I visited an automation brand that sells servo drives to builders of routers, lathes and packing machines. It wants an AC servo motor under its own name, made under contract, 20,000 a year. Most will replace motors on existing machines, so the mounting is fixed:

- Flange 130 mm square, pilot 110 h7 and 6 mm high, four M8 bolts on a 145 mm circle, put in from the motor's side.
- Shaft end 22 h6, its tip 55 mm ahead of the mounting face, with 47 mm for the hub. Key 8 x 7 x 36, end thread M6, 20 mm deep.

Ratings: 1.5 kW at 2,000 rpm, 3,000 rpm at most. Torque is 7.16 N m continuous and 21.5 N m for 3 s. The shaft must take 490 N sideways at the middle of the key and 150 N along its axis. Bearings should last 20,000 hours at rated speed.

The brand's drive gives 220 V, 8 A continuous and 25 A peak. It expects 2,500 lines a turn with index and commutation tracks, as RS-422 pairs on 5 V. It guards the winding itself and has no temperature input.

Room on the machines: 220 mm behind the mounting face and 200 mm above the shaft's axis, plugs and the bend of the cables included. Both cables must unplug at the motor and leave to the side. The motor should weigh no more than 10 kg, because one fitter lifts it into place.

It works in oil mist and dust, in air up to 40 C, sealed to IP65 and without a fan. The encoder must be replaceable without drawing the rotor.

The motor should leave the factory at 120 dollars or less. The maker builds small electric motors. Its largest press has 80 tonnes, and its assembly benches cannot sort or hand-fit parts.

# The design

### What the ratings ask

1,500 W at 2,000 rpm (209 rad/s) is 7.16 N m. The peak is three times that, within 25 A. The 490 N acts 37 mm ahead of the mounting face, so the front bearing carries more than the load itself. The space behind the flange holds bearings, stator, encoder and plugs, so length is the scarce dimension.

### One coil on each tooth

A distributed winding gives a smooth field, but each end turn spans a pole. With eight poles that is 36 mm at mid-slot, against 24 mm for one tooth of twelve. The extra copper makes no torque, and the crossing end turns need lacing by hand. I choose twelve teeth, eight poles and one coil per tooth.

The stator is 120.2 mm outside, 70 in the bore and 70 long. Rated torque needs a shear at the bore of 7.16 / (2π × 0.035² × 0.07) = 13 kPa, moderate for a motor without a fan. Each coil has 32 turns of 1.25 mm wire, and a 2.6 mm lane stays free for a 2.2 mm winding needle. Four coils in series make a phase.

I estimate 58 V between lines at 1,000 rpm, which gives √3 × 58 / 104.7 = 0.96 N m per ampere. Rated torque then takes 7.5 A. The peak takes 22.4 A before saturation, and my estimate with saturation is 22.2 N m at 25 A.

PPSU liners insulate the slots. A PPS wedge closes each mouth, and its web stands in the needle's lane between the two coils.

### Magnets and cogging

Sixteen crowned magnets sit on a 60 mm core in two rings of eight. Twelve slots and eight poles cog every 15 degrees, so the rings stand 7.5 degrees apart and cancel the main ripple. One sheet shape serves both packs: its poles stand 3.75 degrees off the tongue in the bore, and the rear pack is turned over.

A 0.3 mm glass band holds the magnets and leaves an air gap of 0.7 mm. At 3,000 rpm an 18 g magnet pulls with 0.018 × 314² × 0.032 = 57 N, which puts about 7 MPa into the band.

### A sealed body that carries heat

A bare stack clamped between two end shields would save the housing, but 139 joints between sheets would have to keep oil out. A die-cast housing would need draft: 1.5 degrees over 116 mm is 3 mm a side, all to be bored away or carried as weight. I take a 6063-T6 extrusion, sawn and bored, with 24 mm corner recesses that let the M8 bolts in from behind.

The housing is shrunk over the stator at 180 C. With the sheets at 120.2 ±0.055 and the seat at H7, any pair is 0.110 to 0.255 tight, so nothing is sorted. Aluminium outgrows the stack by 0.0014 mm per kelvin. I estimate the housing at 88 C at rated load, so the loosest pair keeps about 0.015. Through a 4.35 mm wall that is 0.6 MPa, which still holds about 150 N m at a friction of 0.15.

Flange, rear shield, encoder cover and pedestal have ribs, bosses or pockets that would be slow to mill. At 20,000 a year they are A380 die castings, machined only at seats and holes. The webs of flange and shield are 3 mm, with ribs of about 3 to 4 mm, which also helps the weight.

### Shaft and bearings

The front bearing is a 6205 centred at 15.5 mm, the rear one a 6204 at 134 mm. The front carries 490 × 171 / 118.5 = 707 N and the rear 217 N. With 150 N of thrust and 90 N from the spring behind the rear bearing, the front's equivalent load is 0.56 × 707 + 1.9 × 240 = 850 N. At a catalogue rating of 14 kN its life is (14,000 / 850)³ million turns, about 37,000 hours at 2,000 rpm.

The front bearing takes thrust both ways. Its inner ring sits between a circlip and the shaft's collar, its outer ring between the flange's shoulder and a screwed retainer. The retainer is 2.5 mm S355; cutting all its edges at once takes about 45 tonnes, within the press. The rear bearing slides against a wave washer in 1.5 mm of room, which absorbs heat growth and length errors without shims.

The shaft is C45. At the circlip groove, 23.9 mm across, bending is 490 × 45 / 1,340 = 16 MPa before the notch effect. Even a notch factor of 4 gives only 66 MPa; C45 bears about 250 in reversed bending. A straight knurl grips the rotor sheets and both balance rings, and a tongue in the sheets keeps them at their angle.

### Encoder

An optical disc with a 36 mm track has lines 0.045 mm apart, and must be centred and kept clean on the bench. That conflicts with both the price and the no-fitting rule. I use a 10 mm magnet on the shaft's end and an angle sensor on a round board, 2.5 mm from magnet to board. The sensor tolerates 0.3 mm off centre, while the case's pilot and the board's screw holes together allow 0.15. Hub, magnet and bearing add about 0.05; the tolerances of moulding and soldering must fit in the rest. The price of this choice is a calibration in each finished motor.

### Plugs within 200 mm

The power receptacle sits 88.6 mm above the axis, on a pedestal that houses the lead connector. A straight plug would add 38 mm, 21 mm of cable bush and a 54 mm bend for a 9 mm cable, 202 mm in all. Elbows turn both cables to the side and keep the top at about 177 mm.

The leads under the pedestal have a keyed connector and enough loop to lift the pedestal 40 mm. Toothed washers carry the earth bond across its gaskets. The encoder's harness has a latching plug and a loop of its own.

### Bought parts

Bearings, seals, magnets, circular connectors, screws and the key are bought. Both plugs share shell size 28, so coupling rings, clamp nuts and saddles are common.

### Assembly and service

The stator is stacked, welded, lined, wound, wedged and varnished, then the housing is shrunk on. A dog-point screw in a notch sets its angle. The rotor, with the flange already on its bearing, slides in from the front. The shield and lip seal follow, then the pedestal, encoder, cover, key and plugs.

To reach the encoder, four M4 screws come out and the cover is levered off at two notches. The rotor stays in.

### Check against the brief

- **Power and torque:** to be tested. The estimates meet both, but the peak by only 3%; a shortfall would need a longer stack.
- **Speed:** to be tested. At 3,000 rpm the winding gives 174 V of the 220 V, so little is left for torque; how much is to be worked out.
- **Shaft loads:** met by calculation, with 66 of 250 MPa at the circlip groove.
- **Bearing life:** fatigue life met, about 37,000 hours against 20,000, with side load and thrust together; grease life in the warm motor to be worked out from the bearings' temperature, and tested.
- **Mounting sizes:** met; pilot 110 h7, bolts on 145 mm, shaft end 22 h6 with 47 mm for the hub.
- **Length:** met; the encoder's cable clamp reaches 195.5 of 220 mm.
- **Height:** met, about 177 of 200 mm.
- **Mass:** met on an estimated 8.7 of 10 kg.
- **Plugs and cable direction:** met.
- **IP65:** to be tested. O-rings are squeezed by 25%, gaskets by 20%, and threads that open outward are blind.
- **40 C air:** to be tested. I estimate 118 C in the winding, whose wire is class F.
- **Feedback:** signals as asked; accuracy after calibration to be tested.
- **Encoder service:** met, but the cover needs about 224 mm behind the mounting face to come off, and a new encoder must be calibrated against a reference. The machines give 220 mm, so where no more is free the motor must first be unbolted, with its rotor left in. Does the brand accept that, or can it keep 224 mm clear?
- **Press and benches:** met; the retainer takes about 45 of 80 tonnes, and no pair is sorted.
- **Price:** not costed; quotes must be set against the 120 dollars. The extrusion, thin castings, magnetic encoder and shared connector parts serve it.

Weak spots still open:

- The loosest shrink fit is gone near 99 C if housing and stack are equally warm. The sheets' outside needs a closer tolerance.
- The encoder board may reach 99 C, and its connector is rated for 105 C. One with a higher rating must replace it.
- The magnets withstand the peak current only to about 120 C. Their temperature must be calculated, and a higher grade taken if it comes close.
- With no temperature sensor, a motor on a poorly cooling mount relies wholly on the drive's overload protection. I must ask the brand for its overload curve.

design.py (build123d, millimetres) builds the pieces and their assembly, and ends with product, the parts list, where each made piece names the folder of its shop programs. Its other words: bodies: what moves as one, the first standing still; joins: how the copies of a body hold; joints: a tree, each at 0 in the pose drawn; flexible: thin and springy; cables: drawn only; order: each copy with the way it comes from, and how far; show: about six seconds of the product at work; stands: false if it is held, hung or bolted down; mounted: what a wall, door or bench holds; in_place: wound, tied or threaded where it sits; yearly: how many are made in a year; spec: the ratings, loads, sizes and flows of such a product; drives: what moves each axis; tolerances: datums, sizes and fits that matter, by piece. Part 1 of 2:

FILE: design.py
"""AC servo motor, 130 mm flange, 1.5 kW: 12 teeth, 8 poles, 2,500-line encoder, two elbow plugs.

Pieces on the motor's axis are drawn along their own z, which points to the rear, with y up.
A station (..._AT) is a distance behind the mounting face.
"""
from collections import namedtuple
from math import atan2, cos, degrees, hypot, radians, sin, tan

from build123d import *


# ---- Mounting face: 130 frame, pilot 110 h7, four M8 on a 145 circle
FRAME = 130
HALF = FRAME / 2
PLATE_T, PLATE_R = 11.5, 7
PILOT_D, PILOT_H = 109.98, 6
PILOT_BAND = [-0.015, 0.02]  # 110 h7, from the size as drawn
BOLT_CIRCLE, BOLT_HOLE = 145, 9

# ---- Body
HOUSING_AT, SHIELD_AT, COVER_AT, END_AT = 17, 133, 146, 194
FLAT, ROOT, BODY_R = 41, 50, 1.5  # half a flat, where the slanted root of a corner recess ends, edge radius
BODY_SCREW = (31, 58)
STOCK = 0.5  # on the machined faces of the die castings
DRAFT, CORE_DRAFT, BAY_DRAFT = 1.5, 3, 2.5
CAST_R, FLOOR_R, WEB_T, RIB, RIBS, BOSS_D = 1.5, 1, 3, 2.5, 8, 7.5
RIM_WALL, ROOM_WALL, SCREW_LAND = 2.5, 2, 7.2  # round the pockets that core out the rims of flange and shield
CORED_UNDER = 0.3  # a cored hole's mouth, under the size that it is cut to
LEAD_IN = 0.6
SPIGOT_L, SPIGOT_PLAY = 6, 0.04
CORD, GROOVE_W, GROOVE_DEEP, GROOVE_LAND = 2, 2.7, 1.5, 1.5  # O-rings, squeezed by a quarter
CLEAR = {3: 3.4, 4: 4.5, 5: 5.5}
PITCH = {3: 0.5, 4: 0.7, 5: 0.8, 6: 1}
WASHER_T = {3: 0.4, 4: 1.2, 5: 1.6}  # DIN 6798 for M3, DIN 7980 for the others
PRY_W, PRY_H, PRY_DEEP = 8, 1.5, 3  # two notches in a seat, to lever shield or cover off its O-ring

# ---- Front flange, inside
FLANGE_END = 22.8  # the bearing stands 0.2 proud, so that the retainer always clamps it
WEB_AT = 1
BOLT_BOSS_D, BOLT_RELIEF_D, BOLT_RELIEF = 15, 22.5, 8  # a ring-shaped pocket thins each corner of the plate
FRONT_RIM_FLOOR, EAR_PIN, PIN_D = 11, (35.5, 50.5), 5
BOSS_CORED_TO = 9  # the bosses of the retainer are cored from the front
RECESS_D, SEAL_BOSS_D, RECESS_RIB_AT = 103, 47, -4
SEAL_D, SEAL_W, SEAL_AT = 40, 7, -5
SEAL_LIP_D, CLIP_ROOM_D, CLIP_ROOM_AT = 35, 45, 5
FRONT_HUB_D, FRONT_ROOM_D, FRONT_RIB_AT = 59, 114, 18
FRONT_SINK_D, FRONT_SINK = 9.5, 7
RETAINER_D, RETAINER_BORE, RETAINER_T, RETAINER_CIRCLE = 76, 45, 2.5, 62
RETAINER_TAP, RETAINER_DRILL = 7.5, 9  # blind, so that no hole passes the lip seal by

# ---- Housing, inside
HOUSING_L = SHIELD_AT - HOUSING_AT
FRONT_REGISTER, STATOR_SEAT, REAR_REGISTER, RAW_BORE = 121, 120, 118, 116
REGISTER_L = 7
BODY_TAP, BODY_DRILL = 11, 13.5
LEAD_HOLE_D, LEAD_HOLE_AT, EARTH_SIDE, STATOR_SCREW_AT = 12, 118.5, -16, 88
PEDESTAL_TAP, PEDESTAL_DRILL = 7, 8

# ---- Rear shield, inside
SHIELD_T, SHIELD_WALL = COVER_AT - SHIELD_AT, 3.5
REAR_HUB_D, REAR_ROOM_D, REAR_RIB_AT = 54, 112, -1
REAR_SINK_D, REAR_SINK = 10, 2
CENTRE_BORE = 22
COVER_REGISTER, COVER_SPIGOT_BORE = 74, 66
COVER_CIRCLE, COVER_TAP, COVER_DRILL = 92, 7.5, 9
ENCODER_CIRCLE, ENCODER_TAP, ENCODER_DRILL = 58, 6, 7

# ---- Encoder cover
COVER_L, COVER_D, COVER_DRAFT = END_AT - COVER_AT, 80, 1
COVER_WALL = 3
COVER_FOOT_D, COVER_FOOT_T, COVER_EAR_D = 86, 4, 11
FLUTE_D, FLUTE_SUNK, FLUTE_STEP = 2.4, 1, 15
PAD_W, PAD_H = 43, 54
WELL_W, WELL_NOTCH, PAD_POCKET = 35, 12.5, 7
ENCODER_PLUG_AT = 173.5

# ---- Pedestal
PEDESTAL_AT, PEDESTAL_W, PEDESTAL_R, PEDESTAL_TOP_W = 101.5, 57, 4, 43
PEDESTAL_H, PEDESTAL_SKIRT, PEDESTAL_SEAT = 22, 10, 9
PEDESTAL_SCREWS, PEDESTAL_NOOK = 50, 3.3
PEDESTAL_WALL, PEDESTAL_ROOF, PEDESTAL_POST_D, PEDESTAL_HOLE = 3, 6, 10, 27
PEDESTAL_BOSS_D, PEDESTAL_BOSS_AT = 7, 11.5  # they keep the receptacle's threads blind
SOCKET_TAP, SOCKET_DRILL = 7, 8.5
GASKET_T, GASKET_GAP = 1, 0.8  # free, and squeezed by its screws

# ---- Shaft: end 22 h6 with a DIN 6885 key 8 x 7 and M6
TIP_AT, SHAFT_D = -55, 21.99
SHAFT_BAND = [-0.003, 0.01]  # 22 h6, from the size as drawn
KEY_W, KEY_H, KEY_L, KEYWAY_DEEP, KEY_GRIP = 8, 7, 36, 4, 0.03  # the keyway is P9
TIP_TAP, TIP_DRILL, CENTRE_D = 20, 24, 7.2
FRONT_BEARING, REAR_BEARING = (25, 52, 15, 33.6), (20, 47, 14, 28.6)  # 6205-2RS, 6204-2RS: bore, outside, width, inner ring
BALL_D = 8
FRONT_BEARING_AT, REAR_BEARING_AT = 8, 127
JOURNAL_GRIP, FLOAT = 0.01, 0.02  # k5 journals; the rear ring slides in its bore
JOURNAL_BAND = [-0.008, 0.001]  # 25 k5 and 20 k5, from the sizes as drawn
SEAL_TRACK_D, JOURNAL_AT = 24.9, 3.5  # 25 h11, so that the bearing passes without scoring it
SEAL_TRACK_AT = -PILOT_H - 2  # its square shoulder stops a hub clear of the flange
CLIP_GROOVE_D, CLIP_GROOVE_W, CLIP_T = 23.9, 1.3, 1.2  # DIN 471 for 25
COLLAR_D, CORE_BORE, CORE_GRIP, ABUTMENT_D, NECK_D = 32, 28, 0.05, 26, 14
CORE_KEY_W, CORE_KEY_H, CORE_KEY_PLAY, CORE_KEYWAY_DEEP = 4, 1.5, 0.05, 1.7  # the tongue in the rotor's sheets, and its way
CORE_KEY_LEAD_L, CORE_KEY_LEAD = 2, 0.5
STUB_D, STUB_AT, STUB_L, STUB_PLAY, STUB_FLAT = 8, 152, 7, 0.02, 3.5  # a flat for each set screw
SHAFT_CHAMFER = 0.5

# ---- Stator
STACK_AT, SHEET, SHEETS = 40, 0.5, 140
STACK_L = SHEET * SHEETS
SHRINK = 0.2  # aluminium outgrows the stack by 0.0014 a kelvin: 0.09 is left at 100 C, and the grip lasts to 160 C
STATOR_D, STATOR_BORE, STATOR_BAND = STATOR_SEAT + SHRINK, 70, [-0.055, 0.055]
TEETH, TOOTH_W, TOOTH_FROM, TOOTH_TO = 12, 9.5, 37.5, 53
SLOT_STEP = 360 / TEETH
MOUTH_W, MOUTH_TO, SLOT_R, APEX_R = 3, 36.3, 0.9, 2
PIN_HOLE_D, PEG_D, PIN_CIRCLE, WELD_NOTCH_D = 3, 2.5, 111, 3
KEY_NOTCH_W, KEY_NOTCH_AT = 2.7, 59  # the dog of the stator screw clocks the leads to their hole
LINER_T, LINER_PROUD = 0.5, 2.5  # creepage from wire to iron: 3 round a liner's end, 4 along its lips
WEDGE_W, WEDGE_TOP, WEDGE_PROUD = 8, 38.5, 6  # it laps each lip of the liner by 2
WEB_ROOT, WEB_TIP, WEB_TO = 1.4, 0.9, 54.1  # the wedge's web, which parts the two phases in a slot
INSULATOR_D, INSULATOR_T, SADDLE_H, CHEEK_H, CHEEK_W, PEG_L = 116, 1.5, 4, 12, 15, 3
SADDLE_CORE = (12, 2.2, 2.2)  # two under each saddle: length, width, depth
# A coil's side is 77 mm2 beside the needle's lane; 32 turns of 1.25 wire (1.35 over the enamel) fill 51% with copper, and 35 would go in square rows
COIL_FROM, COIL_TO, COIL_GAP = 38.3, 52.2, 2.6  # the gap is the lane for a 2.2 needle

# ---- Rotor
POLES, SKEW = 8, 7.5
CORE_D, CORE_RIB_W, CORE_RIB_H, CORE_HOLE_D, CORE_HOLE_CIRCLE = 60, 1.8, 0.8, 5, 39
INTERLOCK_D, INTERLOCK_H, INTERLOCK_GRIP, INTERLOCK_CIRCLE = 3, 0.25, 0.02, 50
PACK = SHEETS // 2
MAGNET_L, MAGNET_T, MAGNET_EDGE, MAGNET_ARC, GLUE = 34.7, 4, 1.3, 41, 0.02
BAND_T = 0.3
RING_D, RING_T, RING_HOLES, RING_HOLE_D, RING_HOLE_CIRCLE = 67, 4, 12, 5, 50

# ---- Encoder
HUB_D, HUB_L, HUB_BORE_L, HUB_SCREW_AT, HUB_WEB_D = 14, 12, 7.5, 4, 4
SENSOR_MAGNET_D, SENSOR_MAGNET_T = 10, 2.5  # at this size the sensor may lie 0.3 off the axis
CASE_D, CASE_WALL, CASE_H, CASE_PILOT_L, CASE_EAR_D, CASE_EAR_T = 46.5, 2, 23.5, 2, 7, 3
BOARD_D, BOARD_T, BOARD_Z, BOARD_CIRCLE, BOARD_HOLE = 42, 1.6, 20.5, 36, 2.4
POST_D, POST_PILOT, POST_PILOT_L = 5, 1.8, 7
CAP_H, CAP_WALL, WINDOW = 6, 1.5, (21, 8)
PROBE_WINDOW, PROBE_Y = (19, 4), 11.5  # over the pads through which the zero is set
HEADER, HEADER_Y = (17, 3, 4.7), -10  # Molex Pico-Clasp, 15 ways
HEADER_LOCK = (4.5, 1.5)  # the pocket on its side for the plug's latch: width, depth
HARNESS_PLUG, HARNESS_PLUG_Z, HARNESS_GRIP = (15.8, 1.9, 5), 1.3, 0.04

# ---- Circular connectors, shell 28; heights from the underside of the receptacle's plate
SOCKET_W, SOCKET_R, SOCKET_T, SOCKET_SCREWS = 41, 4.5, 3, 32
SHELL_D, SHELL_H, NOSE_D, NOSE_Z = 30, 21, 26, 7
INSERT_D, INSERT_L, CUP_L, POWER_PIN = 22, 4, 4, 5
COUPLING_D, COUPLING_Z, COUPLING_H, PLUG_COLLAR = 34, 11, 16, 3
LOCK_D, LOCK_Z, ELBOW_Z, LOCK_TOP = 36, 28, 38, 47
ELBOW_BORE, ELBOW_SHOULDER, BEND_Z = 25, 47.2, 48
Elbow = namedtuple("Elbow", "d radius angle run swing")  # across its body; its bend; the straight run to its outlet; how far it is turned toward the rear
POWER_ELBOW, ENCODER_ELBOW = Elbow(31, 25, 115, 18, 2), Elbow(SHELL_D, 20, 90, 17, 0)
NUT_D, NUT_THREAD, NUT_END, GRIP_RIB = 35.6, 9, 3.5, (1.4, 3)
NUT_LEAD = NUT_THREAD + 0.5  # the thread on an elbow's outlet
CLAMP_W, CLAMP_SCREWS, CLAMP_GAP, CLAMP_T, CLAMP_EAR_T = 11.5, 33, 4, 3, 4
CLAMP_BLEND, SEAM = (4, 6), (0.8, 0.6)  # from the nut into its fixed strap; along the elbow's back
BUSH_D, BUSH_FLANGE, POWER_BUSH_L, ENCODER_BUSH_L = 18, 1.5, 21, 27
BUSH_COLLAR_D, BUSH_COLLAR_T, BUSH_LIP = 20.5, 1.5, 1
BUSH_GRIP, BUSH_SQUEEZE = 0.6, 0.3  # by the saddles, a side, and of its flange by the nut
POWER_CABLE_D, ENCODER_CABLE_D = 9, 7

# ---- Keyed 2 x 2 connector between the winding's leads and the power receptacle's
LEAD_D, LEAD_PITCH, LEAD_BEND = 2.2, 5.7, 7
LEAD_SOCKET_W, LEAD_SOCKET_L, LEAD_SOCKET_WALL, LEAD_SOCKET_AT = 12.5, 15, 0.8, (-12, -7.5)  # its back, from the pedestal's middle
LEAD_PLUG_L, LEAD_PLUG_IN = 12, 7.5

# ---- Rating plate
LABEL_AT, LABEL_L, LABEL_W, LABEL_R, LABEL_T = 19, 50, 36, 2, 0.2


# ================================================================ sketches and patterns
def turn(point, angle):
    """A point turned about the origin; a corner radius goes with it."""
    x, y, a = point[0], point[1], radians(angle)
    return (x * cos(a) - y * sin(a), x * sin(a) + y * cos(a), *point[2:])


def four(*points):
    return [turn(p, 90 * k) for k in range(4) for p in points]


def mirrored(x, y):
    return [(x, y), (-x, y), (-x, -y), (x, -y)]


def both_sides(half, apex):
    return [*half, apex, *[(x, -y, *r) for x, y, *r in half[::-1]]]


def circle_of(d, count, start=0):
    return [turn((d / 2, 0), start + 360 * k / count) for k in range(count)]


def square_of(side):
    return four((side / 2, side / 2))


def lean(height, angle):
    return height * tan(radians(angle))


def outline(corners, plane=Plane.XY):
    """A closed outline through (x, y) or (x, y, corner radius)."""
    with BuildSketch(plane) as sketch:
        Polygon(*[c[:2] for c in corners], align=None)
        for x, y, radius in (c for c in corners if len(c) > 2):
            fillet(sketch.vertices().sort_by_distance((x, y, 0))[0], radius)
    return sketch.sketch


def section(corners):
    """Half of a round piece, as (radius, z)."""
    return outline(corners, Plane.XZ)


def band(d0, d1, z0, z1):
    return section([(d0 / 2, z0), (d1 / 2, z0), (d1 / 2, z1), (d0 / 2, z1)])


def discs(points, d, plane):
    with BuildSketch(plane) as sketch:
        with Locations(*points):
            Circle(d / 2)
    return sketch.sketch


def level(z):
    return Plane.XY.offset(z)


def drilled(d, depth, plane, points):
    """Blind holes into a face, each with its drill point."""
    with BuildPart() as hole:
        revolve(section([(0, 0), (d / 2, 0), (d / 2, -depth), (0, -depth - 0.18 * d)]), Axis.Z)
    return [plane * Pos(*p) * hole.part for p in points]


def bays(inner_d, outer_d, rib_angles, mouth, floor, bosses=()):
    """The cores of the pockets between a casting's ribs, from their mouth to their floor. Bosses stand on ribs, or at the hub."""
    deep, narrows = floor - mouth, lean(abs(floor - mouth), BAY_DRAFT)
    with BuildPart() as cores:
        revolve(section([(inner_d / 2, mouth), (outer_d / 2, mouth), (outer_d / 2 - narrows, floor), (inner_d / 2 + narrows, floor)]), Axis.Z)
        for angle in rib_angles:
            rib = [(-RIB / 2, mouth), (RIB / 2, mouth), (RIB / 2 + narrows, floor), (-RIB / 2 - narrows, floor)]
            extrude(outline(rib, Plane.YZ.rotated((0, 0, angle))), amount=outer_d, both=True, mode=Mode.SUBTRACT)
        for point in bosses:
            with Locations(Location(point, degrees(atan2(point[1], point[0])))):
                add(revolve(section([(0, mouth), (BOSS_D / 2, mouth), (BOSS_D / 2 + narrows, floor), (0, floor)]), Axis.Z, mode=Mode.PRIVATE), mode=Mode.SUBTRACT)
        fillet(cores.edges().filter_by(lambda e: e.bounding_box().size.Z > abs(deep) / 2), CAST_R)
        fillet(cores.edges().filter_by_position(Axis.Z, floor - 0.01, floor + 0.01), FLOOR_R)
    return cores.part


def rim_cores(quarter, room_d, mouth, floor):
    """The cores of the pockets in a rim, outside the room for the winding. quarter: their outer edge, from the x axis round to the y axis."""
    half = [*quarter, *[(-x, y) for x, y in quarter[::-1]]]
    inner, deep = room_d / 2 + ROOM_WALL, floor - mouth
    with BuildPart() as cores:
        extrude(outline([*half, *[(-x, -y) for x, y in half]], level(mouth)), amount=deep, taper=BAY_DRAFT)
        revolve(section([(0, mouth), (inner, mouth), (inner + lean(abs(deep), BAY_DRAFT), floor), (0, floor)]), Axis.Z, mode=Mode.SUBTRACT)
        fillet(cores.edges().filter_by(lambda e: e.bounding_box().size.Z > abs(deep) / 2), FLOOR_R)
        fillet(cores.edges().filter_by_position(Axis.Z, floor - 0.01, floor + 0.01), 0.8)
    return cores.part


def core_pins(points, d, root, tip):
    """Tapered pins that cast holes a little under their size."""
    with BuildPart() as pins:
        extrude(discs(points, d - CORED_UNDER, level(root)), amount=tip - root, taper=BAY_DRAFT)
    return pins.part


def pry_notches(rim):
    """The steel that casts two opposite notches into the rim of a seat."""
    with BuildPart() as notches:
        with BuildSketch(level(PRY_H)):
            with Locations((rim, 0), (-rim, 0)):
                RectangleRounded(2 * PRY_DEEP, PRY_W, 1)
        extrude(amount=-STOCK - PRY_H, taper=-CORE_DRAFT)
    return notches.part


def groove_of(register, end, way):
    """The O-ring groove behind the end of a spigot that points this way along z."""
    return band(register - 2 * GROOVE_DEEP, register + 2, end - way * GROOVE_LAND, end - way * (GROOVE_LAND + GROOVE_W))


def spigot_of(register, end, seat, reach):
    """A spigot's turned contour, from its end face out over its seat."""
    r, way = (register - SPIGOT_PLAY) / 2, 1 if end > seat else -1
    return [(r - LEAD_IN, end), (r, end - way * LEAD_IN), (r, seat), (reach, seat)]


def bore_of(d, mouth, floor, to_d):
    """A seat's bored contour, from its lead-in to its shoulder."""
    way = 1 if floor > mouth else -1
    return [(d / 2 + LEAD_IN, mouth), (d / 2, mouth + way * LEAD_IN), (d / 2, floor), (to_d / 2, floor)]


BODY_OUTLINE = four((HALF, FLAT, BODY_R), (ROOT, FLAT, BODY_R), (FLAT, ROOT, BODY_R), (FLAT, HALF, BODY_R))
BODY_REACH, PLATE_REACH = hypot(HALF, FLAT) + 1, hypot(HALF, HALF) - 1
BODY_SCREWS, BOLTS = mirrored(*BODY_SCREW), circle_of(BOLT_CIRCLE, 4, 45)
RETAINER_SCREWS, COVER_SCREWS = circle_of(RETAINER_CIRCLE, 4), circle_of(COVER_CIRCLE, 4, 45)
ENCODER_SCREWS, BOARD_SCREWS = circle_of(ENCODER_CIRCLE, 2), circle_of(BOARD_CIRCLE, 4)
RIB_ANGLES = [360 * k / RIBS for k in range(RIBS // 2)]
RIM_EDGE, SCREW_EDGE = HALF - RIM_WALL, BODY_SCREW[0] - SCREW_LAND

# ================================================================ front flange (z = 0: the mounting face)
FLANGE_SPIGOT = spigot_of(FRONT_REGISTER, FLANGE_END, HOUSING_AT, BODY_REACH)
FLANGE_PILOT = spigot_of(PILOT_D + SPIGOT_PLAY, -PILOT_H, 0, PLATE_REACH)
FRONT_SEAT = bore_of(FRONT_BEARING[1], FLANGE_END, FRONT_BEARING_AT, CLIP_ROOM_D - 2)
SEAL_SEAT = bore_of(SEAL_D, -PILOT_H, SEAL_AT + SEAL_W, SEAL_LIP_D - 2)


def flange_rim_cores():
    """From the mounting face: a pocket along each flat, and a pin beyond each body screw."""
    end = FLAT - RIM_WALL - 1
    with BuildPart() as cores:
        add(rim_cores([(RIM_EDGE, end), (SCREW_EDGE, end), (SCREW_EDGE, RIM_EDGE)], FRONT_ROOM_D, -STOCK, FRONT_RIM_FLOOR))
        add(core_pins(mirrored(*EAR_PIN), PIN_D, -STOCK, FRONT_RIM_FLOOR))
    return cores.part


def flange_long_pins():
    """From the front: through the body screws' holes, and into the retainer's bosses."""
    return [core_pins(BODY_SCREWS, CLEAR[5], FRONT_SINK - STOCK, HOUSING_AT + STOCK), core_pins(RETAINER_SCREWS, PIN_D, WEB_AT, BOSS_CORED_TO)]


def flange_casting():
    s = STOCK
    front, rear, seat = -PILOT_H - s, FLANGE_END + s, HOUSING_AT + s
    pilot, spigot = PILOT_D / 2 + s, FRONT_REGISTER / 2 + s
    seal, bearing, lip = SEAL_D / 2 - s / 2, FRONT_BEARING[1] / 2 - s / 2, SEAL_AT + SEAL_W - s
    narrows = lean(BOLT_RELIEF + s, CORE_DRAFT + 1)
    with BuildPart() as relief:
        revolve(section([(BOLT_BOSS_D / 2, -s), (BOLT_RELIEF_D / 2, -s), (BOLT_RELIEF_D / 2 - narrows, BOLT_RELIEF, FLOOR_R), (BOLT_BOSS_D / 2 + narrows, BOLT_RELIEF, FLOOR_R)]), Axis.Z)
    with BuildPart() as casting:
        with BuildSketch(level(PLATE_T)):
            RectangleRounded(FRAME, FRAME, PLATE_R)
        extrude(amount=-PLATE_T - s, taper=DRAFT)
        extrude(outline(BODY_OUTLINE, level(PLATE_T)), amount=seat - PLATE_T, taper=DRAFT)
        revolve(section([(0, front), (pilot, front), (pilot + 0.2, -s, FLOOR_R), (pilot + 2, -s), (spigot + 1, seat - 2), (spigot + 1, seat), (spigot + 0.2, seat, 0.5),
                         (spigot, rear), (0, rear)]), Axis.Z)
        # Stepped core for seal, circlip and bearing
        revolve(section([(0, front), (seal, front), (seal - 0.45, lip, 0.8), (SEAL_LIP_D / 2, lip), (SEAL_LIP_D / 2 + 0.2, CLIP_ROOM_AT),
                         (CLIP_ROOM_D / 2 - 0.2, CLIP_ROOM_AT, CAST_R), (CLIP_ROOM_D / 2, FRONT_BEARING_AT + s),
                         (bearing - 0.65, FRONT_BEARING_AT + s, FLOOR_R), (bearing, rear), (0, rear)]), Axis.Z, mode=Mode.SUBTRACT)
        # Ribbed recess in the pilot
        add(bays(SEAL_BOSS_D, RECESS_D, (45, 135), front, WEB_AT), mode=Mode.SUBTRACT)
        revolve(section([(SEAL_BOSS_D / 2 - 0.5, front), (RECESS_D / 2 + 0.5, front), (RECESS_D / 2 + 0.3, RECESS_RIB_AT, 0.8),
                         (SEAL_BOSS_D / 2 - 0.3, RECESS_RIB_AT, 0.8)]), Axis.Z, mode=Mode.SUBTRACT)
        # Ribbed back, with bosses for the retainer's screws
        add(bays(FRONT_HUB_D, FRONT_ROOM_D, [angle + 180 / RIBS for angle in RIB_ANGLES], rear, WEB_AT + WEB_T, RETAINER_SCREWS), mode=Mode.SUBTRACT)
        revolve(section([(RETAINER_D / 2, rear), (FRONT_ROOM_D / 2 + 0.3, rear), (FRONT_ROOM_D / 2, FRONT_RIB_AT, FLOOR_R),
                         (RETAINER_D / 2 + 2, FRONT_RIB_AT, CAST_R)]), Axis.Z, mode=Mode.SUBTRACT)
        # Rim, corners and screw holes are cored
        add(flange_rim_cores(), mode=Mode.SUBTRACT)
        with Locations(*BOLTS):
            add(relief.part, mode=Mode.SUBTRACT)
        add(core_pins(BOLTS, BOLT_HOLE, -s, PLATE_T), mode=Mode.SUBTRACT)
        add(core_pins(BODY_SCREWS, FRONT_SINK_D, -s, FRONT_SINK - s), mode=Mode.SUBTRACT)
        add(flange_long_pins(), mode=Mode.SUBTRACT)
    return casting.part


def make_front_flange():
    with BuildPart() as flange:
        add(flange_casting())
        revolve(section([(0, FLANGE_END), *FLANGE_SPIGOT, (BODY_REACH, FLANGE_END + 2), (0, FLANGE_END + 2)]), Axis.Z, mode=Mode.SUBTRACT)
        revolve(groove_of(FRONT_REGISTER, FLANGE_END, 1), Axis.Z, mode=Mode.SUBTRACT)
        revolve(section([(0, -PILOT_H), *FLANGE_PILOT, (PLATE_REACH, -PILOT_H - 2), (0, -PILOT_H - 2)]), Axis.Z, mode=Mode.SUBTRACT)
        for seat in (FRONT_SEAT, SEAL_SEAT):
            revolve(section([(0, seat[0][1]), *seat, (0, seat[-1][1])]), Axis.Z, mode=Mode.SUBTRACT)
        for points, d in ((BOLTS, BOLT_HOLE), (BODY_SCREWS, CLEAR[5])):
            extrude(discs(points, d, level(0)), amount=FLANGE_END, mode=Mode.SUBTRACT)
        extrude(discs(BODY_SCREWS, FRONT_SINK_D, level(0)), amount=FRONT_SINK, mode=Mode.SUBTRACT)
        add(drilled(4, RETAINER_DRILL, level(FLANGE_END), RETAINER_SCREWS), mode=Mode.SUBTRACT)
    return flange.part


# ================================================================ housing (z = 0: its front face)
SHOULDER_Z = STACK_AT + STACK_L - HOUSING_AT
HOUSING_BORE = [(FRONT_REGISTER / 2 + LEAD_IN, 0), (FRONT_REGISTER / 2, 2 * LEAD_IN), (FRONT_REGISTER / 2, REGISTER_L), (STATOR_SEAT / 2, REGISTER_L + 2),
                (STATOR_SEAT / 2, SHOULDER_Z), (REAR_REGISTER / 2, SHOULDER_Z), (REAR_REGISTER / 2, HOUSING_L - 2 * LEAD_IN), (REAR_REGISTER / 2 + LEAD_IN, HOUSING_L)]
HOUSING_TOP = Plane(origin=(0, HALF, -HOUSING_AT), x_dir=(0, 0, 1), z_dir=(0, 1, 0))  # x: the station, y: across
PEDESTAL_HOLES = [(PEDESTAL_AT + x, y) for x, y in square_of(PEDESTAL_SCREWS)]


def make_housing():
    with BuildPart() as housing:
        extrude(outline(BODY_OUTLINE), amount=HOUSING_L)
        revolve(section([(0, 0), *HOUSING_BORE, (0, HOUSING_L)]), Axis.Z, mode=Mode.SUBTRACT)
        add(drilled(5, BODY_DRILL, level(HOUSING_L), BODY_SCREWS), mode=Mode.SUBTRACT)
        add(drilled(5, BODY_DRILL, Plane.YX, [(y, x) for x, y in BODY_SCREWS]), mode=Mode.SUBTRACT)
        add(drilled(3, PEDESTAL_DRILL, HOUSING_TOP, PEDESTAL_HOLES), mode=Mode.SUBTRACT)
        extrude(discs([(LEAD_HOLE_AT, 0)], LEAD_HOLE_D, HOUSING_TOP), amount=-12, mode=Mode.SUBTRACT)
        extrude(discs([(LEAD_HOLE_AT, EARTH_SIDE), (STATOR_SCREW_AT, 0)], 4, HOUSING_TOP), amount=-12, mode=Mode.SUBTRACT)
    return housing.part


# ================================================================ rear shield (z = 0: its seat on the housing)
SHIELD_SPIGOT = spigot_of(REAR_REGISTER, -SPIGOT_L, 0, BODY_REACH)
COVER_SPIGOT = spigot_of(COVER_REGISTER, SHIELD_T + SPIGOT_L, SHIELD_T, BODY_REACH)
REAR_SEAT = [*bore_of(REAR_BEARING[1] + FLOAT, -SPIGOT_L, SHIELD_T - SHIELD_WALL, CENTRE_BORE), (CENTRE_BORE / 2, SHIELD_T + 1)]
ENCODER_SEAT = [*bore_of(COVER_SPIGOT_BORE, SHIELD_T + SPIGOT_L, SHIELD_T, CENTRE_BORE + 2 * LEAD_IN), (CENTRE_BORE / 2, SHIELD_T - LEAD_IN)]


def shield_seat_cores():
    """What the die forms from the housing's seat, outside the spigot."""
    return [core_pins(BODY_SCREWS, CLEAR[5], -STOCK, SHIELD_T - REAR_SINK), pry_notches(HALF)]


def shield_rim_cores():
    """From the back: pockets that follow the outline, and stop at the body screws."""
    side, root, under = FLAT - RIM_WALL, ROOT - lean(RIM_WALL, 22.5), BODY_SCREW[1] - SCREW_LAND
    quarter = [(RIM_EDGE, side), (root, side), (side, root), (side, under), (BODY_SCREW[0] + 2, under), (SCREW_EDGE, side), (SCREW_EDGE, RIM_EDGE)]
    return rim_cores(quarter, REAR_ROOM_D, SHIELD_T + STOCK, WEB_T + STOCK)


def shield_casting():
    s = STOCK
    front, back, rear, floor = -SPIGOT_L - s, SHIELD_T + s, SHIELD_T + SPIGOT_L + s, SHIELD_T - SHIELD_WALL
    spigot, ring, hollow = REAR_REGISTER / 2 + s, COVER_REGISTER / 2 + s, COVER_SPIGOT_BORE / 2 - s
    bearing, centre = REAR_BEARING[1] / 2 - s / 2, CENTRE_BORE / 2 - s
    with BuildPart() as sink:
        revolve(section([(0, SHIELD_T - REAR_SINK), (REAR_SINK_D / 2, SHIELD_T - REAR_SINK, 0.5), (REAR_SINK_D / 2 + 0.2, back), (0, back)]), Axis.Z)
    with BuildPart() as casting:
        extrude(outline(BODY_OUTLINE, level(-s)), amount=back + s, taper=DRAFT)
        revolve(section([(0, front), (spigot, front), (spigot + 0.2, -s, 0.5), (spigot + 1, -s), (ring + 2, back), (ring + 0.2, back, FLOOR_R), (ring, rear),
                         (hollow, rear), (hollow - 0.3, back, FLOOR_R), (0, back)]), Axis.Z)
        revolve(section([(0, front), (bearing, front), (bearing - 0.65, floor - s, FLOOR_R), (centre, floor - s), (centre - 0.35, back), (0, back)]), Axis.Z, mode=Mode.SUBTRACT)
        # Ribbed inside, with bosses for the screws of encoder and cover
        add(bays(REAR_HUB_D, REAR_ROOM_D, RIB_ANGLES, front, SHIELD_T - WEB_T, ENCODER_SCREWS + COVER_SCREWS), mode=Mode.SUBTRACT)
        revolve(section([(REAR_HUB_D / 2 - 0.3, front), (REAR_ROOM_D / 2 + 0.3, front), (REAR_ROOM_D / 2, REAR_RIB_AT, FLOOR_R),
                         (REAR_HUB_D / 2, REAR_RIB_AT, FLOOR_R)]), Axis.Z, mode=Mode.SUBTRACT)
        add([*shield_seat_cores(), shield_rim_cores()], mode=Mode.SUBTRACT)
        with Locations(*BODY_SCREWS):
            add(sink.part, mode=Mode.SUBTRACT)
    return casting.part


def make_rear_shield():
    rear = SHIELD_T + SPIGOT_L
    with BuildPart() as shield:
        add(shield_casting())
        revolve(section([(0, -SPIGOT_L), *SHIELD_SPIGOT, (BODY_REACH, -SPIGOT_L - 2), (0, -SPIGOT_L - 2)]), Axis.Z, mode=Mode.SUBTRACT)
        revolve(section([(0, rear), *COVER_SPIGOT, (BODY_REACH, rear + 2), (0, rear + 2)]), Axis.Z, mode=Mode.SUBTRACT)
        revolve(groove_of(REAR_REGISTER, -SPIGOT_L, -1), Axis.Z, mode=Mode.SUBTRACT)
        revolve(groove_of(COVER_REGISTER, rear, 1), Axis.Z, mode=Mode.SUBTRACT)
        for seat in (REAR_SEAT, ENCODER_SEAT):
            revolve(section([(0, seat[0][1]), *seat, (0, seat[-1][1])]), Axis.Z, mode=Mode.SUBTRACT)
        extrude(discs(BODY_SCREWS, CLEAR[5], level(0)), amount=SHIELD_T, mode=Mode.SUBTRACT)
        add(drilled(4, COVER_DRILL, level(SHIELD_T), COVER_SCREWS), mode=Mode.SUBTRACT)
        add(drilled(3, ENCODER_DRILL, level(SHIELD_T), ENCODER_SCREWS), mode=Mode.SUBTRACT)
    return shield.part


# ================================================================ encoder cover (z = 0: its seat on the shield)
COVER_PAD = Plane(origin=(0, PAD_H, ENCODER_PLUG_AT - COVER_AT), x_dir=(0, 0, 1), z_dir=(0, 1, 0))
COVER_BORE = [(COVER_REGISTER / 2 + LEAD_IN, 0), (COVER_REGISTER / 2, 2 * LEAD_IN), (COVER_REGISTER / 2, SPIGOT_L + 0.5), (COVER_REGISTER / 2 - 1.5, SPIGOT_L + 2)]


def cover_room():
    """What the core forms: the room for the encoder, and a pocket that thins the pad."""
    mouth, top = COVER_REGISTER / 2 - STOCK, COVER_L - COVER_WALL
    with BuildPart() as room:
        revolve(section([(0, -STOCK), (mouth, -STOCK), (mouth - lean(top, DRAFT), top, CAST_R), (0, top)]), Axis.Z)
        w, high, low, r = PAD_W / 2 - COVER_WALL, PAD_H - COVER_WALL, COVER_D / 2 - 4, 2
        pocket = [(w, high, r), (-w, high, r), (-w, low, r), (0, low + 7, COVER_D / 2 - 10), (w, low, r)]
        extrude(outline(pocket, level(-STOCK)), amount=PAD_POCKET + STOCK, taper=CORE_DRAFT)
        fillet(room.edges().filter_by_position(Axis.Z, PAD_POCKET - 0.01, PAD_POCKET + 0.01), 1)
    return room.part


def cover_well():
    """What the slide forms: the well under the receptacle, clear of its four screws."""
    w, n = WELL_W / 2, WELL_NOTCH
    with BuildPart() as well:
        extrude(outline(four((w, n, 2), (n, n, 2.5), (n, w, 2)), COVER_PAD.offset(STOCK)), amount=-PAD_H / 2, taper=2)
    return well.part


def cover_notches():
    return pry_notches(COVER_FOOT_D / 2)


def cover_casting():
    flutes = [a for k in range(round(360 / FLUTE_STEP)) if abs((a := FLUTE_STEP * (k + 0.5)) - 90) > 35]
    with BuildPart() as casting:
        with BuildSketch(level(-STOCK)) as barrel:
            Circle(COVER_D / 2)
            with Locations((0, (PAD_H + STOCK + 1) / 2)):
                Rectangle(PAD_W, PAD_H + STOCK + 1)
            fillet(barrel.vertices().filter_by(lambda v: 0 < v.Y < COVER_D / 2), CAST_R)
        extrude(amount=COVER_L + STOCK, taper=COVER_DRAFT)
        split(bisect_by=COVER_PAD.offset(STOCK), keep=Keep.BOTTOM)
        # Lengthwise flutes, parallel to the drafted barrel
        for angle in flutes:
            foot = turn((COVER_D / 2 + FLUTE_D / 2 - FLUTE_SUNK, 0), angle)
            along = (*turn((-lean(1, COVER_DRAFT), 0), angle), 1)
            extrude(discs([(0, 0)], FLUTE_D, Plane(origin=(*foot, 0), z_dir=along)), amount=COVER_L + 1, taper=-0.5, mode=Mode.SUBTRACT)
        with BuildSketch(level(-STOCK)) as foot:
            Circle(COVER_FOOT_D / 2)
            for angle in (45, 135):
                SlotCenterToCenter(COVER_CIRCLE, COVER_EAR_D, rotation=angle)
            fillet(foot.vertices().filter_by(lambda v: abs(hypot(v.X, v.Y) - COVER_FOOT_D / 2) < 0.01 and abs(v.Y) > 1), 2 * CAST_R)
        extrude(amount=COVER_FOOT_T + STOCK, taper=CORE_DRAFT)
        add(cover_room(), mode=Mode.SUBTRACT)
        add(cover_well(), mode=Mode.SUBTRACT)
        add(cover_notches(), mode=Mode.SUBTRACT)
    return casting.part


def make_encoder_cover():
    with BuildPart() as cover:
        add(cover_casting())
        split(bisect_by=Plane.XY)
        split(bisect_by=COVER_PAD, keep=Keep.BOTTOM)
        revolve(section([(0, 0), *COVER_BORE, (0, COVER_BORE[-1][1])]), Axis.Z, mode=Mode.SUBTRACT)
        extrude(discs(COVER_SCREWS, CLEAR[4], Plane.XY), amount=COVER_FOOT_T, mode=Mode.SUBTRACT)
        add(drilled(3, SOCKET_DRILL, COVER_PAD, square_of(SOCKET_SCREWS)), mode=Mode.SUBTRACT)
    return cover.part


# ================================================================ pedestal and gaskets (z up)
def pedestal_room():
    inside, roof = PEDESTAL_W - 2 * PEDESTAL_WALL, PEDESTAL_H - PEDESTAL_ROOF
    knee = PEDESTAL_SEAT - 1
    with BuildPart() as room:
        for z, w in ((-STOCK, inside), (knee, inside - 2 * lean(knee, CORE_DRAFT)), (roof, PEDESTAL_TOP_W - 2)):
            with BuildSketch(level(z)):
                RectangleRounded(w, w, CAST_R)
        loft(ruled=True)
        extrude(discs(square_of(PEDESTAL_SCREWS), PEDESTAL_POST_D, level(-STOCK)), amount=PEDESTAL_H, taper=-2 * CORE_DRAFT, mode=Mode.SUBTRACT)
        with BuildSketch(level(PEDESTAL_BOSS_AT)):
            with PolarLocations(hypot(SOCKET_SCREWS, SOCKET_SCREWS) / 2 + PEDESTAL_BOSS_D, 4, 45):
                SlotCenterToCenter(2 * PEDESTAL_BOSS_D, PEDESTAL_BOSS_D)
        extrude(amount=PEDESTAL_H - PEDESTAL_BOSS_AT, taper=-CORE_DRAFT, mode=Mode.SUBTRACT)
        extrude(discs([(0, 0)], PEDESTAL_HOLE, level(roof)), amount=PEDESTAL_ROOF + STOCK, taper=CORE_DRAFT)
    return room.part


def pedestal_casting():
    shoulder, n, far = PEDESTAL_W - 2 * lean(PEDESTAL_SKIRT, DRAFT), PEDESTAL_SCREWS / 2 - PEDESTAL_NOOK, PEDESTAL_W
    with BuildPart() as casting:
        for z, w in ((-STOCK, PEDESTAL_W), (PEDESTAL_SKIRT, shoulder), (PEDESTAL_H + STOCK, PEDESTAL_TOP_W)):
            with BuildSketch(level(z)):
                RectangleRounded(w, w, PEDESTAL_R)
        loft(ruled=True)
        # A nook at each corner takes a screw's head
        for k in range(4):
            nook = [turn(p, 90 * k) for p in ((n, n, PEDESTAL_NOOK), (far, n), (far, far), (n, far))]
            extrude(outline(nook, level(PEDESTAL_SEAT)), amount=PEDESTAL_H, taper=-DRAFT, mode=Mode.SUBTRACT)
        add(pedestal_room(), mode=Mode.SUBTRACT)
    return casting.part


def make_pedestal():
    with BuildPart() as pedestal:
        add(pedestal_casting())
        split(bisect_by=Plane.XY)
        split(bisect_by=level(PEDESTAL_H), keep=Keep.BOTTOM)
        extrude(discs(square_of(PEDESTAL_SCREWS), CLEAR[3], Plane.XY), amount=PEDESTAL_SEAT, mode=Mode.SUBTRACT)
        add(drilled(3, SOCKET_DRILL, level(PEDESTAL_H), square_of(SOCKET_SCREWS)), mode=Mode.SUBTRACT)
    return pedestal.part


GASKET_WINDOW = four((PEDESTAL_W / 2 - 4, PEDESTAL_SCREWS / 2 - 5, 1), (PEDESTAL_SCREWS / 2 - 5, PEDESTAL_SCREWS / 2 - 5, 3), (PEDESTAL_SCREWS / 2 - 5, PEDESTAL_W / 2 - 4, 1))


def make_pedestal_gasket():
    with BuildPart() as gasket:
        with BuildSketch():
            RectangleRounded(PEDESTAL_W, PEDESTAL_W, PEDESTAL_R)
            add(outline(GASKET_WINDOW), mode=Mode.SUBTRACT)
            with Locations(*square_of(PEDESTAL_SCREWS)):
                Circle(CLEAR[3] / 2, mode=Mode.SUBTRACT)
        extrude(amount=GASKET_T)
    return gasket.part


def make_receptacle_gasket():
    with BuildPart() as gasket:
        with BuildSketch():
            RectangleRounded(SOCKET_W, SOCKET_W, SOCKET_R)
            Circle(PEDESTAL_HOLE / 2, mode=Mode.SUBTRACT)
            with Locations(*square_of(SOCKET_SCREWS)):
                Circle(CLEAR[3] / 2, mode=Mode.SUBTRACT)
        extrude(amount=GASKET_T)
    return gasket.part


def make_rating_plate():
    with BuildPart() as plate:
        with BuildSketch():
            RectangleRounded(LABEL_L, LABEL_W, LABEL_R)
        extrude(amount=LABEL_T)
    return plate.part


# ================================================================ shaft (z = 0: the mounting face)
RETAINER_AT, CORE_SEAT_AT, SHAFT_END = FRONT_BEARING_AT + FRONT_BEARING[2], STACK_AT - RING_T, STUB_AT + STUB_L
KNURL_FROM, KNURL_TO = CORE_SEAT_AT + 1, STACK_AT + STACK_L + RING_T - 1  # a straight knurl under the sheets and both balance rings
# Each step: diameter, from, to
FRONT_STEPS = [(SHAFT_D, TIP_AT, SEAL_TRACK_AT), (SEAL_TRACK_D, SEAL_TRACK_AT, JOURNAL_AT), (FRONT_BEARING[0] + JOURNAL_GRIP, JOURNAL_AT, RETAINER_AT)]
COLLAR = (COLLAR_D, RETAINER_AT, CORE_SEAT_AT)
REAR_STEPS = [(CORE_BORE + CORE_GRIP, CORE_SEAT_AT, STACK_AT + STACK_L + RING_T + 1), (ABUTMENT_D, STACK_AT + STACK_L + RING_T + 1, REAR_BEARING_AT),
              (REAR_BEARING[0] + JOURNAL_GRIP, REAR_BEARING_AT, REAR_BEARING_AT + REAR_BEARING[2]), (NECK_D, REAR_BEARING_AT + REAR_BEARING[2], STUB_AT),
              (STUB_D - STUB_PLAY, STUB_AT, SHAFT_END)]


def stepped(steps, way):
    """The contour of a shaft's steps from one end inward, three points a step. A shoulder is chamfered; a low step is a cone that leads a seal or a ring on."""
    points = []
    for d, *ends in steps[::way]:
        start, end = ends[::way]
        rise = d / 2 - points[-1][0] if points else d
        lead, run = (rise, max(2 * rise, 1)) if rise < 1.2 else (SHAFT_CHAMFER, SHAFT_CHAMFER)
        points += [(round(d / 2 - lead, 4), start), (d / 2, start + way * run), (round(d / 2, 4), end)]
    return points


def key_plan(width, length, plane):
    with BuildSketch(plane) as plan:
        Rectangle(length - width / 2, width, align=(Align.MIN, Align.CENTER))
        with Locations((length - width / 2, 0)):
            Circle(width / 2)
    return plan.sketch


KEYWAY_FLOOR = Plane(origin=(0, round(SHAFT_D) / 2 - KEYWAY_DEEP, TIP_AT), x_dir=(0, 0, 1), z_dir=(0, 1, 0))
CORE_KEYWAY_FLOOR = Plane(origin=(0, CORE_BORE / 2 - CORE_KEYWAY_DEEP, REAR_BEARING_AT), x_dir=(0, 0, -1), z_dir=(0, 1, 0))
CORE_KEYWAY_W, CORE_KEYWAY_L = CORE_KEY_W + CORE_KEY_PLAY, REAR_BEARING_AT - STACK_AT + CORE_KEY_W / 2 + 0.5
HUB_SCREW_ANGLES, STUB_FLAT_L = (90, 0), STUB_L - 1


def make_shaft():
    front, rear = stepped([*FRONT_STEPS, COLLAR], 1)[:-1], stepped([COLLAR, *REAR_STEPS], -1)[:-1]
    with BuildPart() as shaft:
        revolve(section(list(dict.fromkeys([(0, TIP_AT), *front, *rear[::-1], (0, SHAFT_END)]))), Axis.Z)
        revolve(band(CLIP_GROOVE_D, COLLAR_D, FRONT_BEARING_AT - CLIP_GROOVE_W, FRONT_BEARING_AT), Axis.Z, mode=Mode.SUBTRACT)
        add(drilled(6, TIP_DRILL, Plane.YX.offset(-TIP_AT), [(0, 0)]), mode=Mode.SUBTRACT)
        revolve(section([(0, TIP_AT), (CENTRE_D / 2, TIP_AT), (0, TIP_AT + lean(CENTRE_D / 2, 60))]), Axis.Z, mode=Mode.SUBTRACT)
        extrude(key_plan(KEY_W - KEY_GRIP, KEY_L, KEYWAY_FLOOR), amount=KEY_H, mode=Mode.SUBTRACT)
        extrude(key_plan(CORE_KEYWAY_W, CORE_KEYWAY_L, CORE_KEYWAY_FLOOR), amount=2 * CORE_KEYWAY_DEEP, mode=Mode.SUBTRACT)
        mouth = both_sides([(0, -CORE_KEYWAY_W / 2 - CORE_KEY_LEAD), (CORE_KEY_LEAD_L, -CORE_KEYWAY_W / 2)], (CORE_KEY_LEAD_L, 0))
        extrude(outline(mouth, CORE_KEYWAY_FLOOR), amount=CORE_KEYWAY_DEEP, mode=Mode.SUBTRACT)
        with BuildSketch(level(SHAFT_END)):
            for angle in HUB_SCREW_ANGLES:
                with Locations(Location(turn((STUB_FLAT + 1, 0), angle), angle)):
                    Rectangle(2, STUB_D)
        extrude(amount=-STUB_FLAT_L, mode=Mode.SUBTRACT)
    return shaft.part


def make_bearing_retainer():
    with BuildPart() as retainer:
        with BuildSketch():
            Circle(RETAINER_D / 2)
            Circle(RETAINER_BORE / 2, mode=Mode.SUBTRACT)
            with Locations(*RETAINER_SCREWS):
                Circle(CLEAR[4] / 2, mode=Mode.SUBTRACT)
        extrude(amount=RETAINER_T)
    return retainer.part


# ================================================================ stator
def flank(along, off=0.0):
    """A point on a tooth's flank, seen from the slot beside it, whose middle is the x axis."""
    return turn((along, TOOTH_W / 2 + off), -SLOT_STEP / 2)


def slot_apex(off=0.0):
    return ((TOOTH_TO - off) / cos(radians(SLOT_STEP / 2)), 0, APEX_R - off)


# The back of a tooth's shoe rises from the slot's mouth to the flank
SHOE_SLOPE = (flank(TOOTH_FROM)[0] - MOUTH_TO) / (-flank(TOOTH_FROM)[1] - MOUTH_W / 2)
SHOE_ANGLE = degrees(atan2(SHOE_SLOPE, 1))


def shoe(across, off=0.0):
    """A point on a shoe's back, so far from the slot's middle."""
    return (MOUTH_TO + (across - MOUTH_W / 2) * SHOE_SLOPE + off / cos(radians(SHOE_ANGLE)), -across)


def liner_skin(off):
    """From lip to lip round a slot, so far from the iron."""
    lip = shoe(MOUTH_W / 2 + LINER_T - off * sin(radians(SHOE_ANGLE)), off)
    knee = flank(TOOTH_FROM + lean(off, (90 - SLOT_STEP / 2 - SHOE_ANGLE) / 2), off)
    return both_sides([lip, (*knee, SLOT_R - off), (*flank(TOOTH_TO - off, off), SLOT_R - off)], slot_apex(off))


SLOT = both_sides([(STATOR_BORE / 2 - 1.5, -MOUTH_W / 2), (MOUTH_TO, -MOUTH_W / 2, 0.3), (*flank(TOOTH_FROM), SLOT_R), (*flank(TOOTH_TO), SLOT_R)], slot_apex())
SLOTS = [[turn(p, SLOT_STEP * (k + 0.5)) for p in SLOT] for k in range(TEETH)]
PIN_HOLES, WELD_NOTCHES = circle_of(PIN_CIRCLE, 3, 90), circle_of(STATOR_D, 3, 30)
KEY_NOTCH = [(-KEY_NOTCH_W / 2, KEY_NOTCH_AT, 0.3), (KEY_NOTCH_W / 2, KEY_NOTCH_AT, 0.3), (KEY_NOTCH_W / 2, STATOR_SEAT / 2 + 0.6), (-KEY_NOTCH_W / 2, STATOR_SEAT / 2 + 0.6)]


def make_stator_lamination():
    with BuildPart() as sheet:
        with BuildSketch():
            Circle(STATOR_D / 2)
            Circle(STATOR_BORE / 2, mode=Mode.SUBTRACT)
            for cut in (*SLOTS, KEY_NOTCH):
                add(outline(cut), mode=Mode.SUBTRACT)
            with Locations(*PIN_HOLES):
                Circle(PIN_HOLE_D / 2, mode=Mode.SUBTRACT)
            with Locations(*WELD_NOTCHES):
                Circle(WELD_NOTCH_D / 2, mode=Mode.SUBTRACT)
        extrude(amount=SHEET)
    return sheet.part


LINER_L, WEDGE_L = STACK_L + 2 * LINER_PROUD, STACK_L + 2 * WEDGE_PROUD


def liner_plan():
    """Its lips turn in over the shoes as far as the mouth, so that the wire meets no bare iron."""
    return outline(liner_skin(0) + liner_skin(LINER_T)[::-1])


def make_slot_liner():
    with BuildPart() as liner:
        extrude(liner_plan(), amount=LINER_L, dir=(0, 0, 1))
    return liner.part


def make_slot_wedge():
    """Its bar closes the slot over the liner's lips; its web takes the needle's lane, between the two coils."""
    bar = both_sides([(WEDGE_TOP, -WEDGE_W / 2), shoe(WEDGE_W / 2, LINER_T)], shoe(0, LINER_T))
    with BuildPart() as wedge:
        extrude(outline(bar), amount=WEDGE_L, dir=(0, 0, 1))
        for x, thick, short in ((WEDGE_TOP, WEB_ROOT, 0), (WEB_TO, WEB_TIP, 2)):
            with BuildSketch(Plane.YZ.offset(x)):
                with Locations((0, WEDGE_L / 2)):
                    Rectangle(thick, WEDGE_L - 2 * short)
        loft(ruled=True)
    return wedge.part


def bevelled(length, width, corner=0.4):
    with BuildSketch() as plan:
        Rectangle(length, width)
        chamfer(plan.vertices(), corner)
    return plan.sketch


def saddle_cores():
    with BuildPart() as cores:
        with BuildSketch():
            with PolarLocations((TOOTH_FROM + TOOTH_TO) / 2, TEETH), Locations((0, TOOTH_W / 5), (0, -TOOTH_W / 5)):
                add(bevelled(*SADDLE_CORE[:2]))
        extrude(amount=SADDLE_CORE[2], taper=2)
    return cores.part

def make_end_insulator():
    w, r, bore = TOOTH_W / 2, SADDLE_H - LINER_PROUD, STATOR_BORE / 2 + 0.3
    tip = turn(shoe(MOUTH_W / 2 + 0.5), SLOT_STEP / 2)
    with BuildPart() as tooth:
        # Saddle over the tooth's end, between two cheeks that hold the coil; the inner one has the shoe's outline
        extrude(outline([(-w, 0), (w, 0), (w, SADDLE_H, r), (-w, SADDLE_H, r)], Plane.YZ.offset(bore + 1)), amount=TOOTH_TO - bore - 0.5)
        with BuildSketch():
            add(outline(both_sides([(bore - 2, -tip[1]), (tip[0], -tip[1]), (TOOTH_FROM, -w)], (TOOTH_FROM, 0))))
            Circle(bore, mode=Mode.SUBTRACT)
            with Locations((TOOTH_TO + INSULATOR_T / 2, 0)):
                add(bevelled(INSULATOR_T, CHEEK_W))
        extrude(amount=CHEEK_H, taper=0.75)
    with BuildPart() as insulator:
        with BuildSketch():
            Circle(INSULATOR_D / 2)
            RegularPolygon(TOOTH_TO, TEETH, major_radius=False, rotation=SLOT_STEP / 2, mode=Mode.SUBTRACT)
        extrude(amount=INSULATOR_T)
        with PolarLocations(0, TEETH):
            add(tooth.part)
        add(saddle_cores(), mode=Mode.SUBTRACT)
        extrude(discs(PIN_HOLES, PEG_D, Plane.XY), amount=-PEG_L, taper=1)
    return insulator.part


def coil_build(along):
    """How thick the winding lies at this distance from the axis."""
    return lean(along, SLOT_STEP / 2) - COIL_GAP / 2 / cos(radians(SLOT_STEP / 2)) - TOOTH_W / 2 - LINER_T


def make_coil():
    w, length, r = TOOTH_W + 2 * LINER_T, STACK_L + 2 * SADDLE_H, SADDLE_H - LINER_PROUD
    with BuildPart() as coil:
        for along in (COIL_FROM, COIL_TO):
            with BuildSketch(Plane.YZ.offset(along)):
                RectangleRounded(w + 2 * coil_build(along), length + 2 * coil_build(along), r + coil_build(along))
        loft(ruled=True)
        with BuildSketch(Plane.YZ):
            RectangleRounded(w, length, r)
        extrude(amount=TOOTH_TO, mode=Mode.SUBTRACT)
    return coil.part


# ================================================================ rotor
# The poles stand half the skew off the tongue; the rear pack is the front one turned over, which gives the whole skew
POLE_AT = -SKEW / 2
CORE_HOLES, INTERLOCKS = circle_of(CORE_HOLE_CIRCLE, POLES, POLE_AT), circle_of(INTERLOCK_CIRCLE, 4, POLE_AT + 180 / POLES)
RING_HOLE_POINTS = circle_of(RING_HOLE_CIRCLE, RING_HOLES)


def rotor_plan():
    with BuildSketch() as plan:
        Circle(CORE_D / 2)
        with PolarLocations(CORE_D / 2, POLES, POLE_AT + 180 / POLES):
            RectangleRounded(2 * CORE_RIB_H, CORE_RIB_W, 0.3)
        Circle(CORE_BORE / 2, mode=Mode.SUBTRACT)
        with Locations((0, CORE_BORE / 2)):
            RectangleRounded(CORE_KEY_W, 2 * CORE_KEY_H, 0.3)
        with Locations(*CORE_HOLES):
            Circle(CORE_HOLE_D / 2, mode=Mode.SUBTRACT)
    return plan.sketch


def make_rotor_lamination():
    """Four half-sheared pegs lock it into the next sheet."""
    with BuildPart() as sheet:
        extrude(rotor_plan(), amount=SHEET)
        extrude(discs(INTERLOCKS, INTERLOCK_D + INTERLOCK_GRIP, level(SHEET)), amount=INTERLOCK_H)
        extrude(discs(INTERLOCKS, INTERLOCK_D, Plane.XY), amount=INTERLOCK_H, mode=Mode.SUBTRACT)
    return sheet.part


def make_rotor_end_lamination():
    """The last sheet of a pack is pierced for the pegs, and leaves the pack's face flat."""
    with BuildPart() as sheet:
        extrude(rotor_plan(), amount=SHEET)
        with Locations(*INTERLOCKS):
            Hole(INTERLOCK_D / 2)
    return sheet.part


def make_magnet():
    r, a = CORE_D / 2 + GLUE, MAGNET_ARC / 2
    with BuildPart() as magnet:
        with BuildSketch():
            with BuildLine():
                seat = ThreePointArc(turn((r, 0), -a), (r, 0), turn((r, 0), a))
                crown = ThreePointArc(turn((r + MAGNET_EDGE, 0), -a), (CORE_D / 2 + MAGNET_T, 0), turn((r + MAGNET_EDGE, 0), a))
                Line(seat @ 0, crown @ 0)
                Line(seat @ 1, crown @ 1)
            make_face()
        extrude(amount=MAGNET_L)
    return magnet.part


def make_rotor_band():
    with BuildPart() as sleeve:
        revolve(band(CORE_D + 2 * MAGNET_T, CORE_D + 2 * (MAGNET_T + BAND_T), 0, STACK_L), Axis.Z)
    return sleeve.part


RING_BORE = [(CORE_BORE / 2 + SHAFT_CHAMFER, 0), (CORE_BORE / 2, SHAFT_CHAMFER), (CORE_BORE / 2, RING_T)]


def make_balance_ring():
    with BuildPart() as ring:
        revolve(section([*RING_BORE, (RING_D / 2, RING_T), (RING_D / 2, 0)]), Axis.Z)
        with Locations(*RING_HOLE_POINTS):
            Hole(RING_HOLE_D / 2)
    return ring.part


# ================================================================ encoder
HUB_CHAMFER, MAGNET_POCKET = 0.5, SENSOR_MAGNET_D + 0.05


def make_encoder_hub():
    r, c, floor = HUB_D / 2, HUB_CHAMFER, HUB_L - SENSOR_MAGNET_T
    with BuildPart() as hub:
        revolve(section([(STUB_D / 2 + c, 0), (r - c, 0), (r, c), (r, HUB_L - c), (r - c, HUB_L), (MAGNET_POCKET / 2, HUB_L), (MAGNET_POCKET / 2, floor),
                         (HUB_WEB_D / 2, floor), (HUB_WEB_D / 2, HUB_BORE_L), (STUB_D / 2, HUB_BORE_L), (STUB_D / 2, c)]), Axis.Z)
        for angle in HUB_SCREW_ANGLES:
            extrude(discs([(0, 0)], 3, Plane(origin=(0, 0, HUB_SCREW_AT), z_dir=(*turn((1, 0), angle), 0))), amount=r, mode=Mode.SUBTRACT)
    return hub.part


def make_encoder_case():
    outer, inner, pilot = CASE_D / 2, CASE_D / 2 - CASE_WALL, CENTRE_BORE / 2 - 0.05
    slope = lean(CASE_H, 0.75)
    with BuildPart() as case:
        revolve(section([(pilot - CASE_WALL, -CASE_PILOT_L), (pilot - 0.4, -CASE_PILOT_L), (pilot, 0.4 - CASE_PILOT_L), (pilot, 0), (outer, 0), (outer - slope, CASE_H),
                         (inner + 0.1, CASE_H), (inner + 0.1 - slope, CASE_WALL, 0.8), (pilot - CASE_WALL + 0.1, CASE_WALL)]), Axis.Z)
        with BuildSketch():
            with PolarLocations((outer + ENCODER_CIRCLE / 2) / 2 + 0.5, 2):
                Rectangle(ENCODER_CIRCLE / 2 - outer + 1, CASE_EAR_D)
            with Locations(*ENCODER_SCREWS):
                Circle(CASE_EAR_D / 2)
            with PolarLocations(outer, 2):
                Rectangle(CASE_WALL, CASE_EAR_D)
            with Locations(*ENCODER_SCREWS):
                Circle(CLEAR[3] / 2, mode=Mode.SUBTRACT)
        extrude(amount=CASE_EAR_T)
        # Posts for the board, each tied to the wall
        with BuildSketch(level(BOARD_Z)):
            with Locations(*BOARD_SCREWS):
                Circle(POST_D / 2 - 0.3)
            with PolarLocations(inner - 1, 4):
                Rectangle(3.5, POST_D - 1.4)
        extrude(amount=CASE_WALL - BOARD_Z, taper=-0.75)
        extrude(discs(BOARD_SCREWS, POST_PILOT, level(BOARD_Z)), amount=-POST_PILOT_L, taper=0.5, mode=Mode.SUBTRACT)
    return case.part


def make_encoder_board():
    with BuildPart() as board:
        extrude(discs([(0, 0)], BOARD_D, Plane.XY), amount=BOARD_T)
        with Locations(*BOARD_SCREWS):
            Hole(BOARD_HOLE / 2)
    return board.part


def make_encoder_cap():
    r, under, slope = BOARD_D / 2, CAP_H - CAP_WALL, lean(CAP_H, 1)
    with BuildPart() as cap:
        revolve(section([(r - CAP_WALL, 0), (r, 0), (r - slope, CAP_H, 0.8), (0, CAP_H), (0, under), (r - CAP_WALL - slope, under, 0.5)]), Axis.Z)
        with BuildSketch():
            with Locations(*BOARD_SCREWS):
                Circle(POST_D / 2)
            with PolarLocations(BOARD_CIRCLE / 2 + 1, 4):
                Rectangle(2, POST_D)
        extrude(amount=under, taper=-1)
        extrude(discs(BOARD_SCREWS, BOARD_HOLE, level(CAP_H)), amount=-CAP_H, taper=-1, mode=Mode.SUBTRACT)
        with BuildSketch(level(CAP_H)):
            with Locations((0, HEADER_Y)):
                RectangleRounded(*WINDOW, 1.5)
            with Locations((0, PROBE_Y)):
                RectangleRounded(*PROBE_WINDOW, 1.5)
        extrude(amount=-CAP_WALL, taper=-2, mode=Mode.SUBTRACT)
    return cap.part


def make_encoder_header():
    with BuildPart() as header:
        Box(*HEADER, align=(Align.CENTER, Align.CENTER, Align.MIN))
        with Locations((0, HEADER[1] / 2, 0)):
            Box(*HEADER_LOCK, HEADER[2], align=(Align.CENTER, Align.MIN, Align.MIN))  # the latch's pocket
        with Locations((0, 0, HARNESS_PLUG_Z)):
            add(make_harness_plug(grip=0), mode=Mode.SUBTRACT)
    return header.part


def make_harness_plug(grip=HARNESS_GRIP):
    length, w, h = HARNESS_PLUG
    with BuildPart() as plug:
        with BuildSketch():
            Rectangle(length + grip, w)
            with Locations((length / 2 - 1, w / 2), (1 - length / 2, w / 2)):
                Rectangle(0.8, 0.5)  # keys
        extrude(amount=h)
        with Locations((0, 0, h - 0.5)):
            Box(length + 2, HEADER[1], 1)
    return plug.part
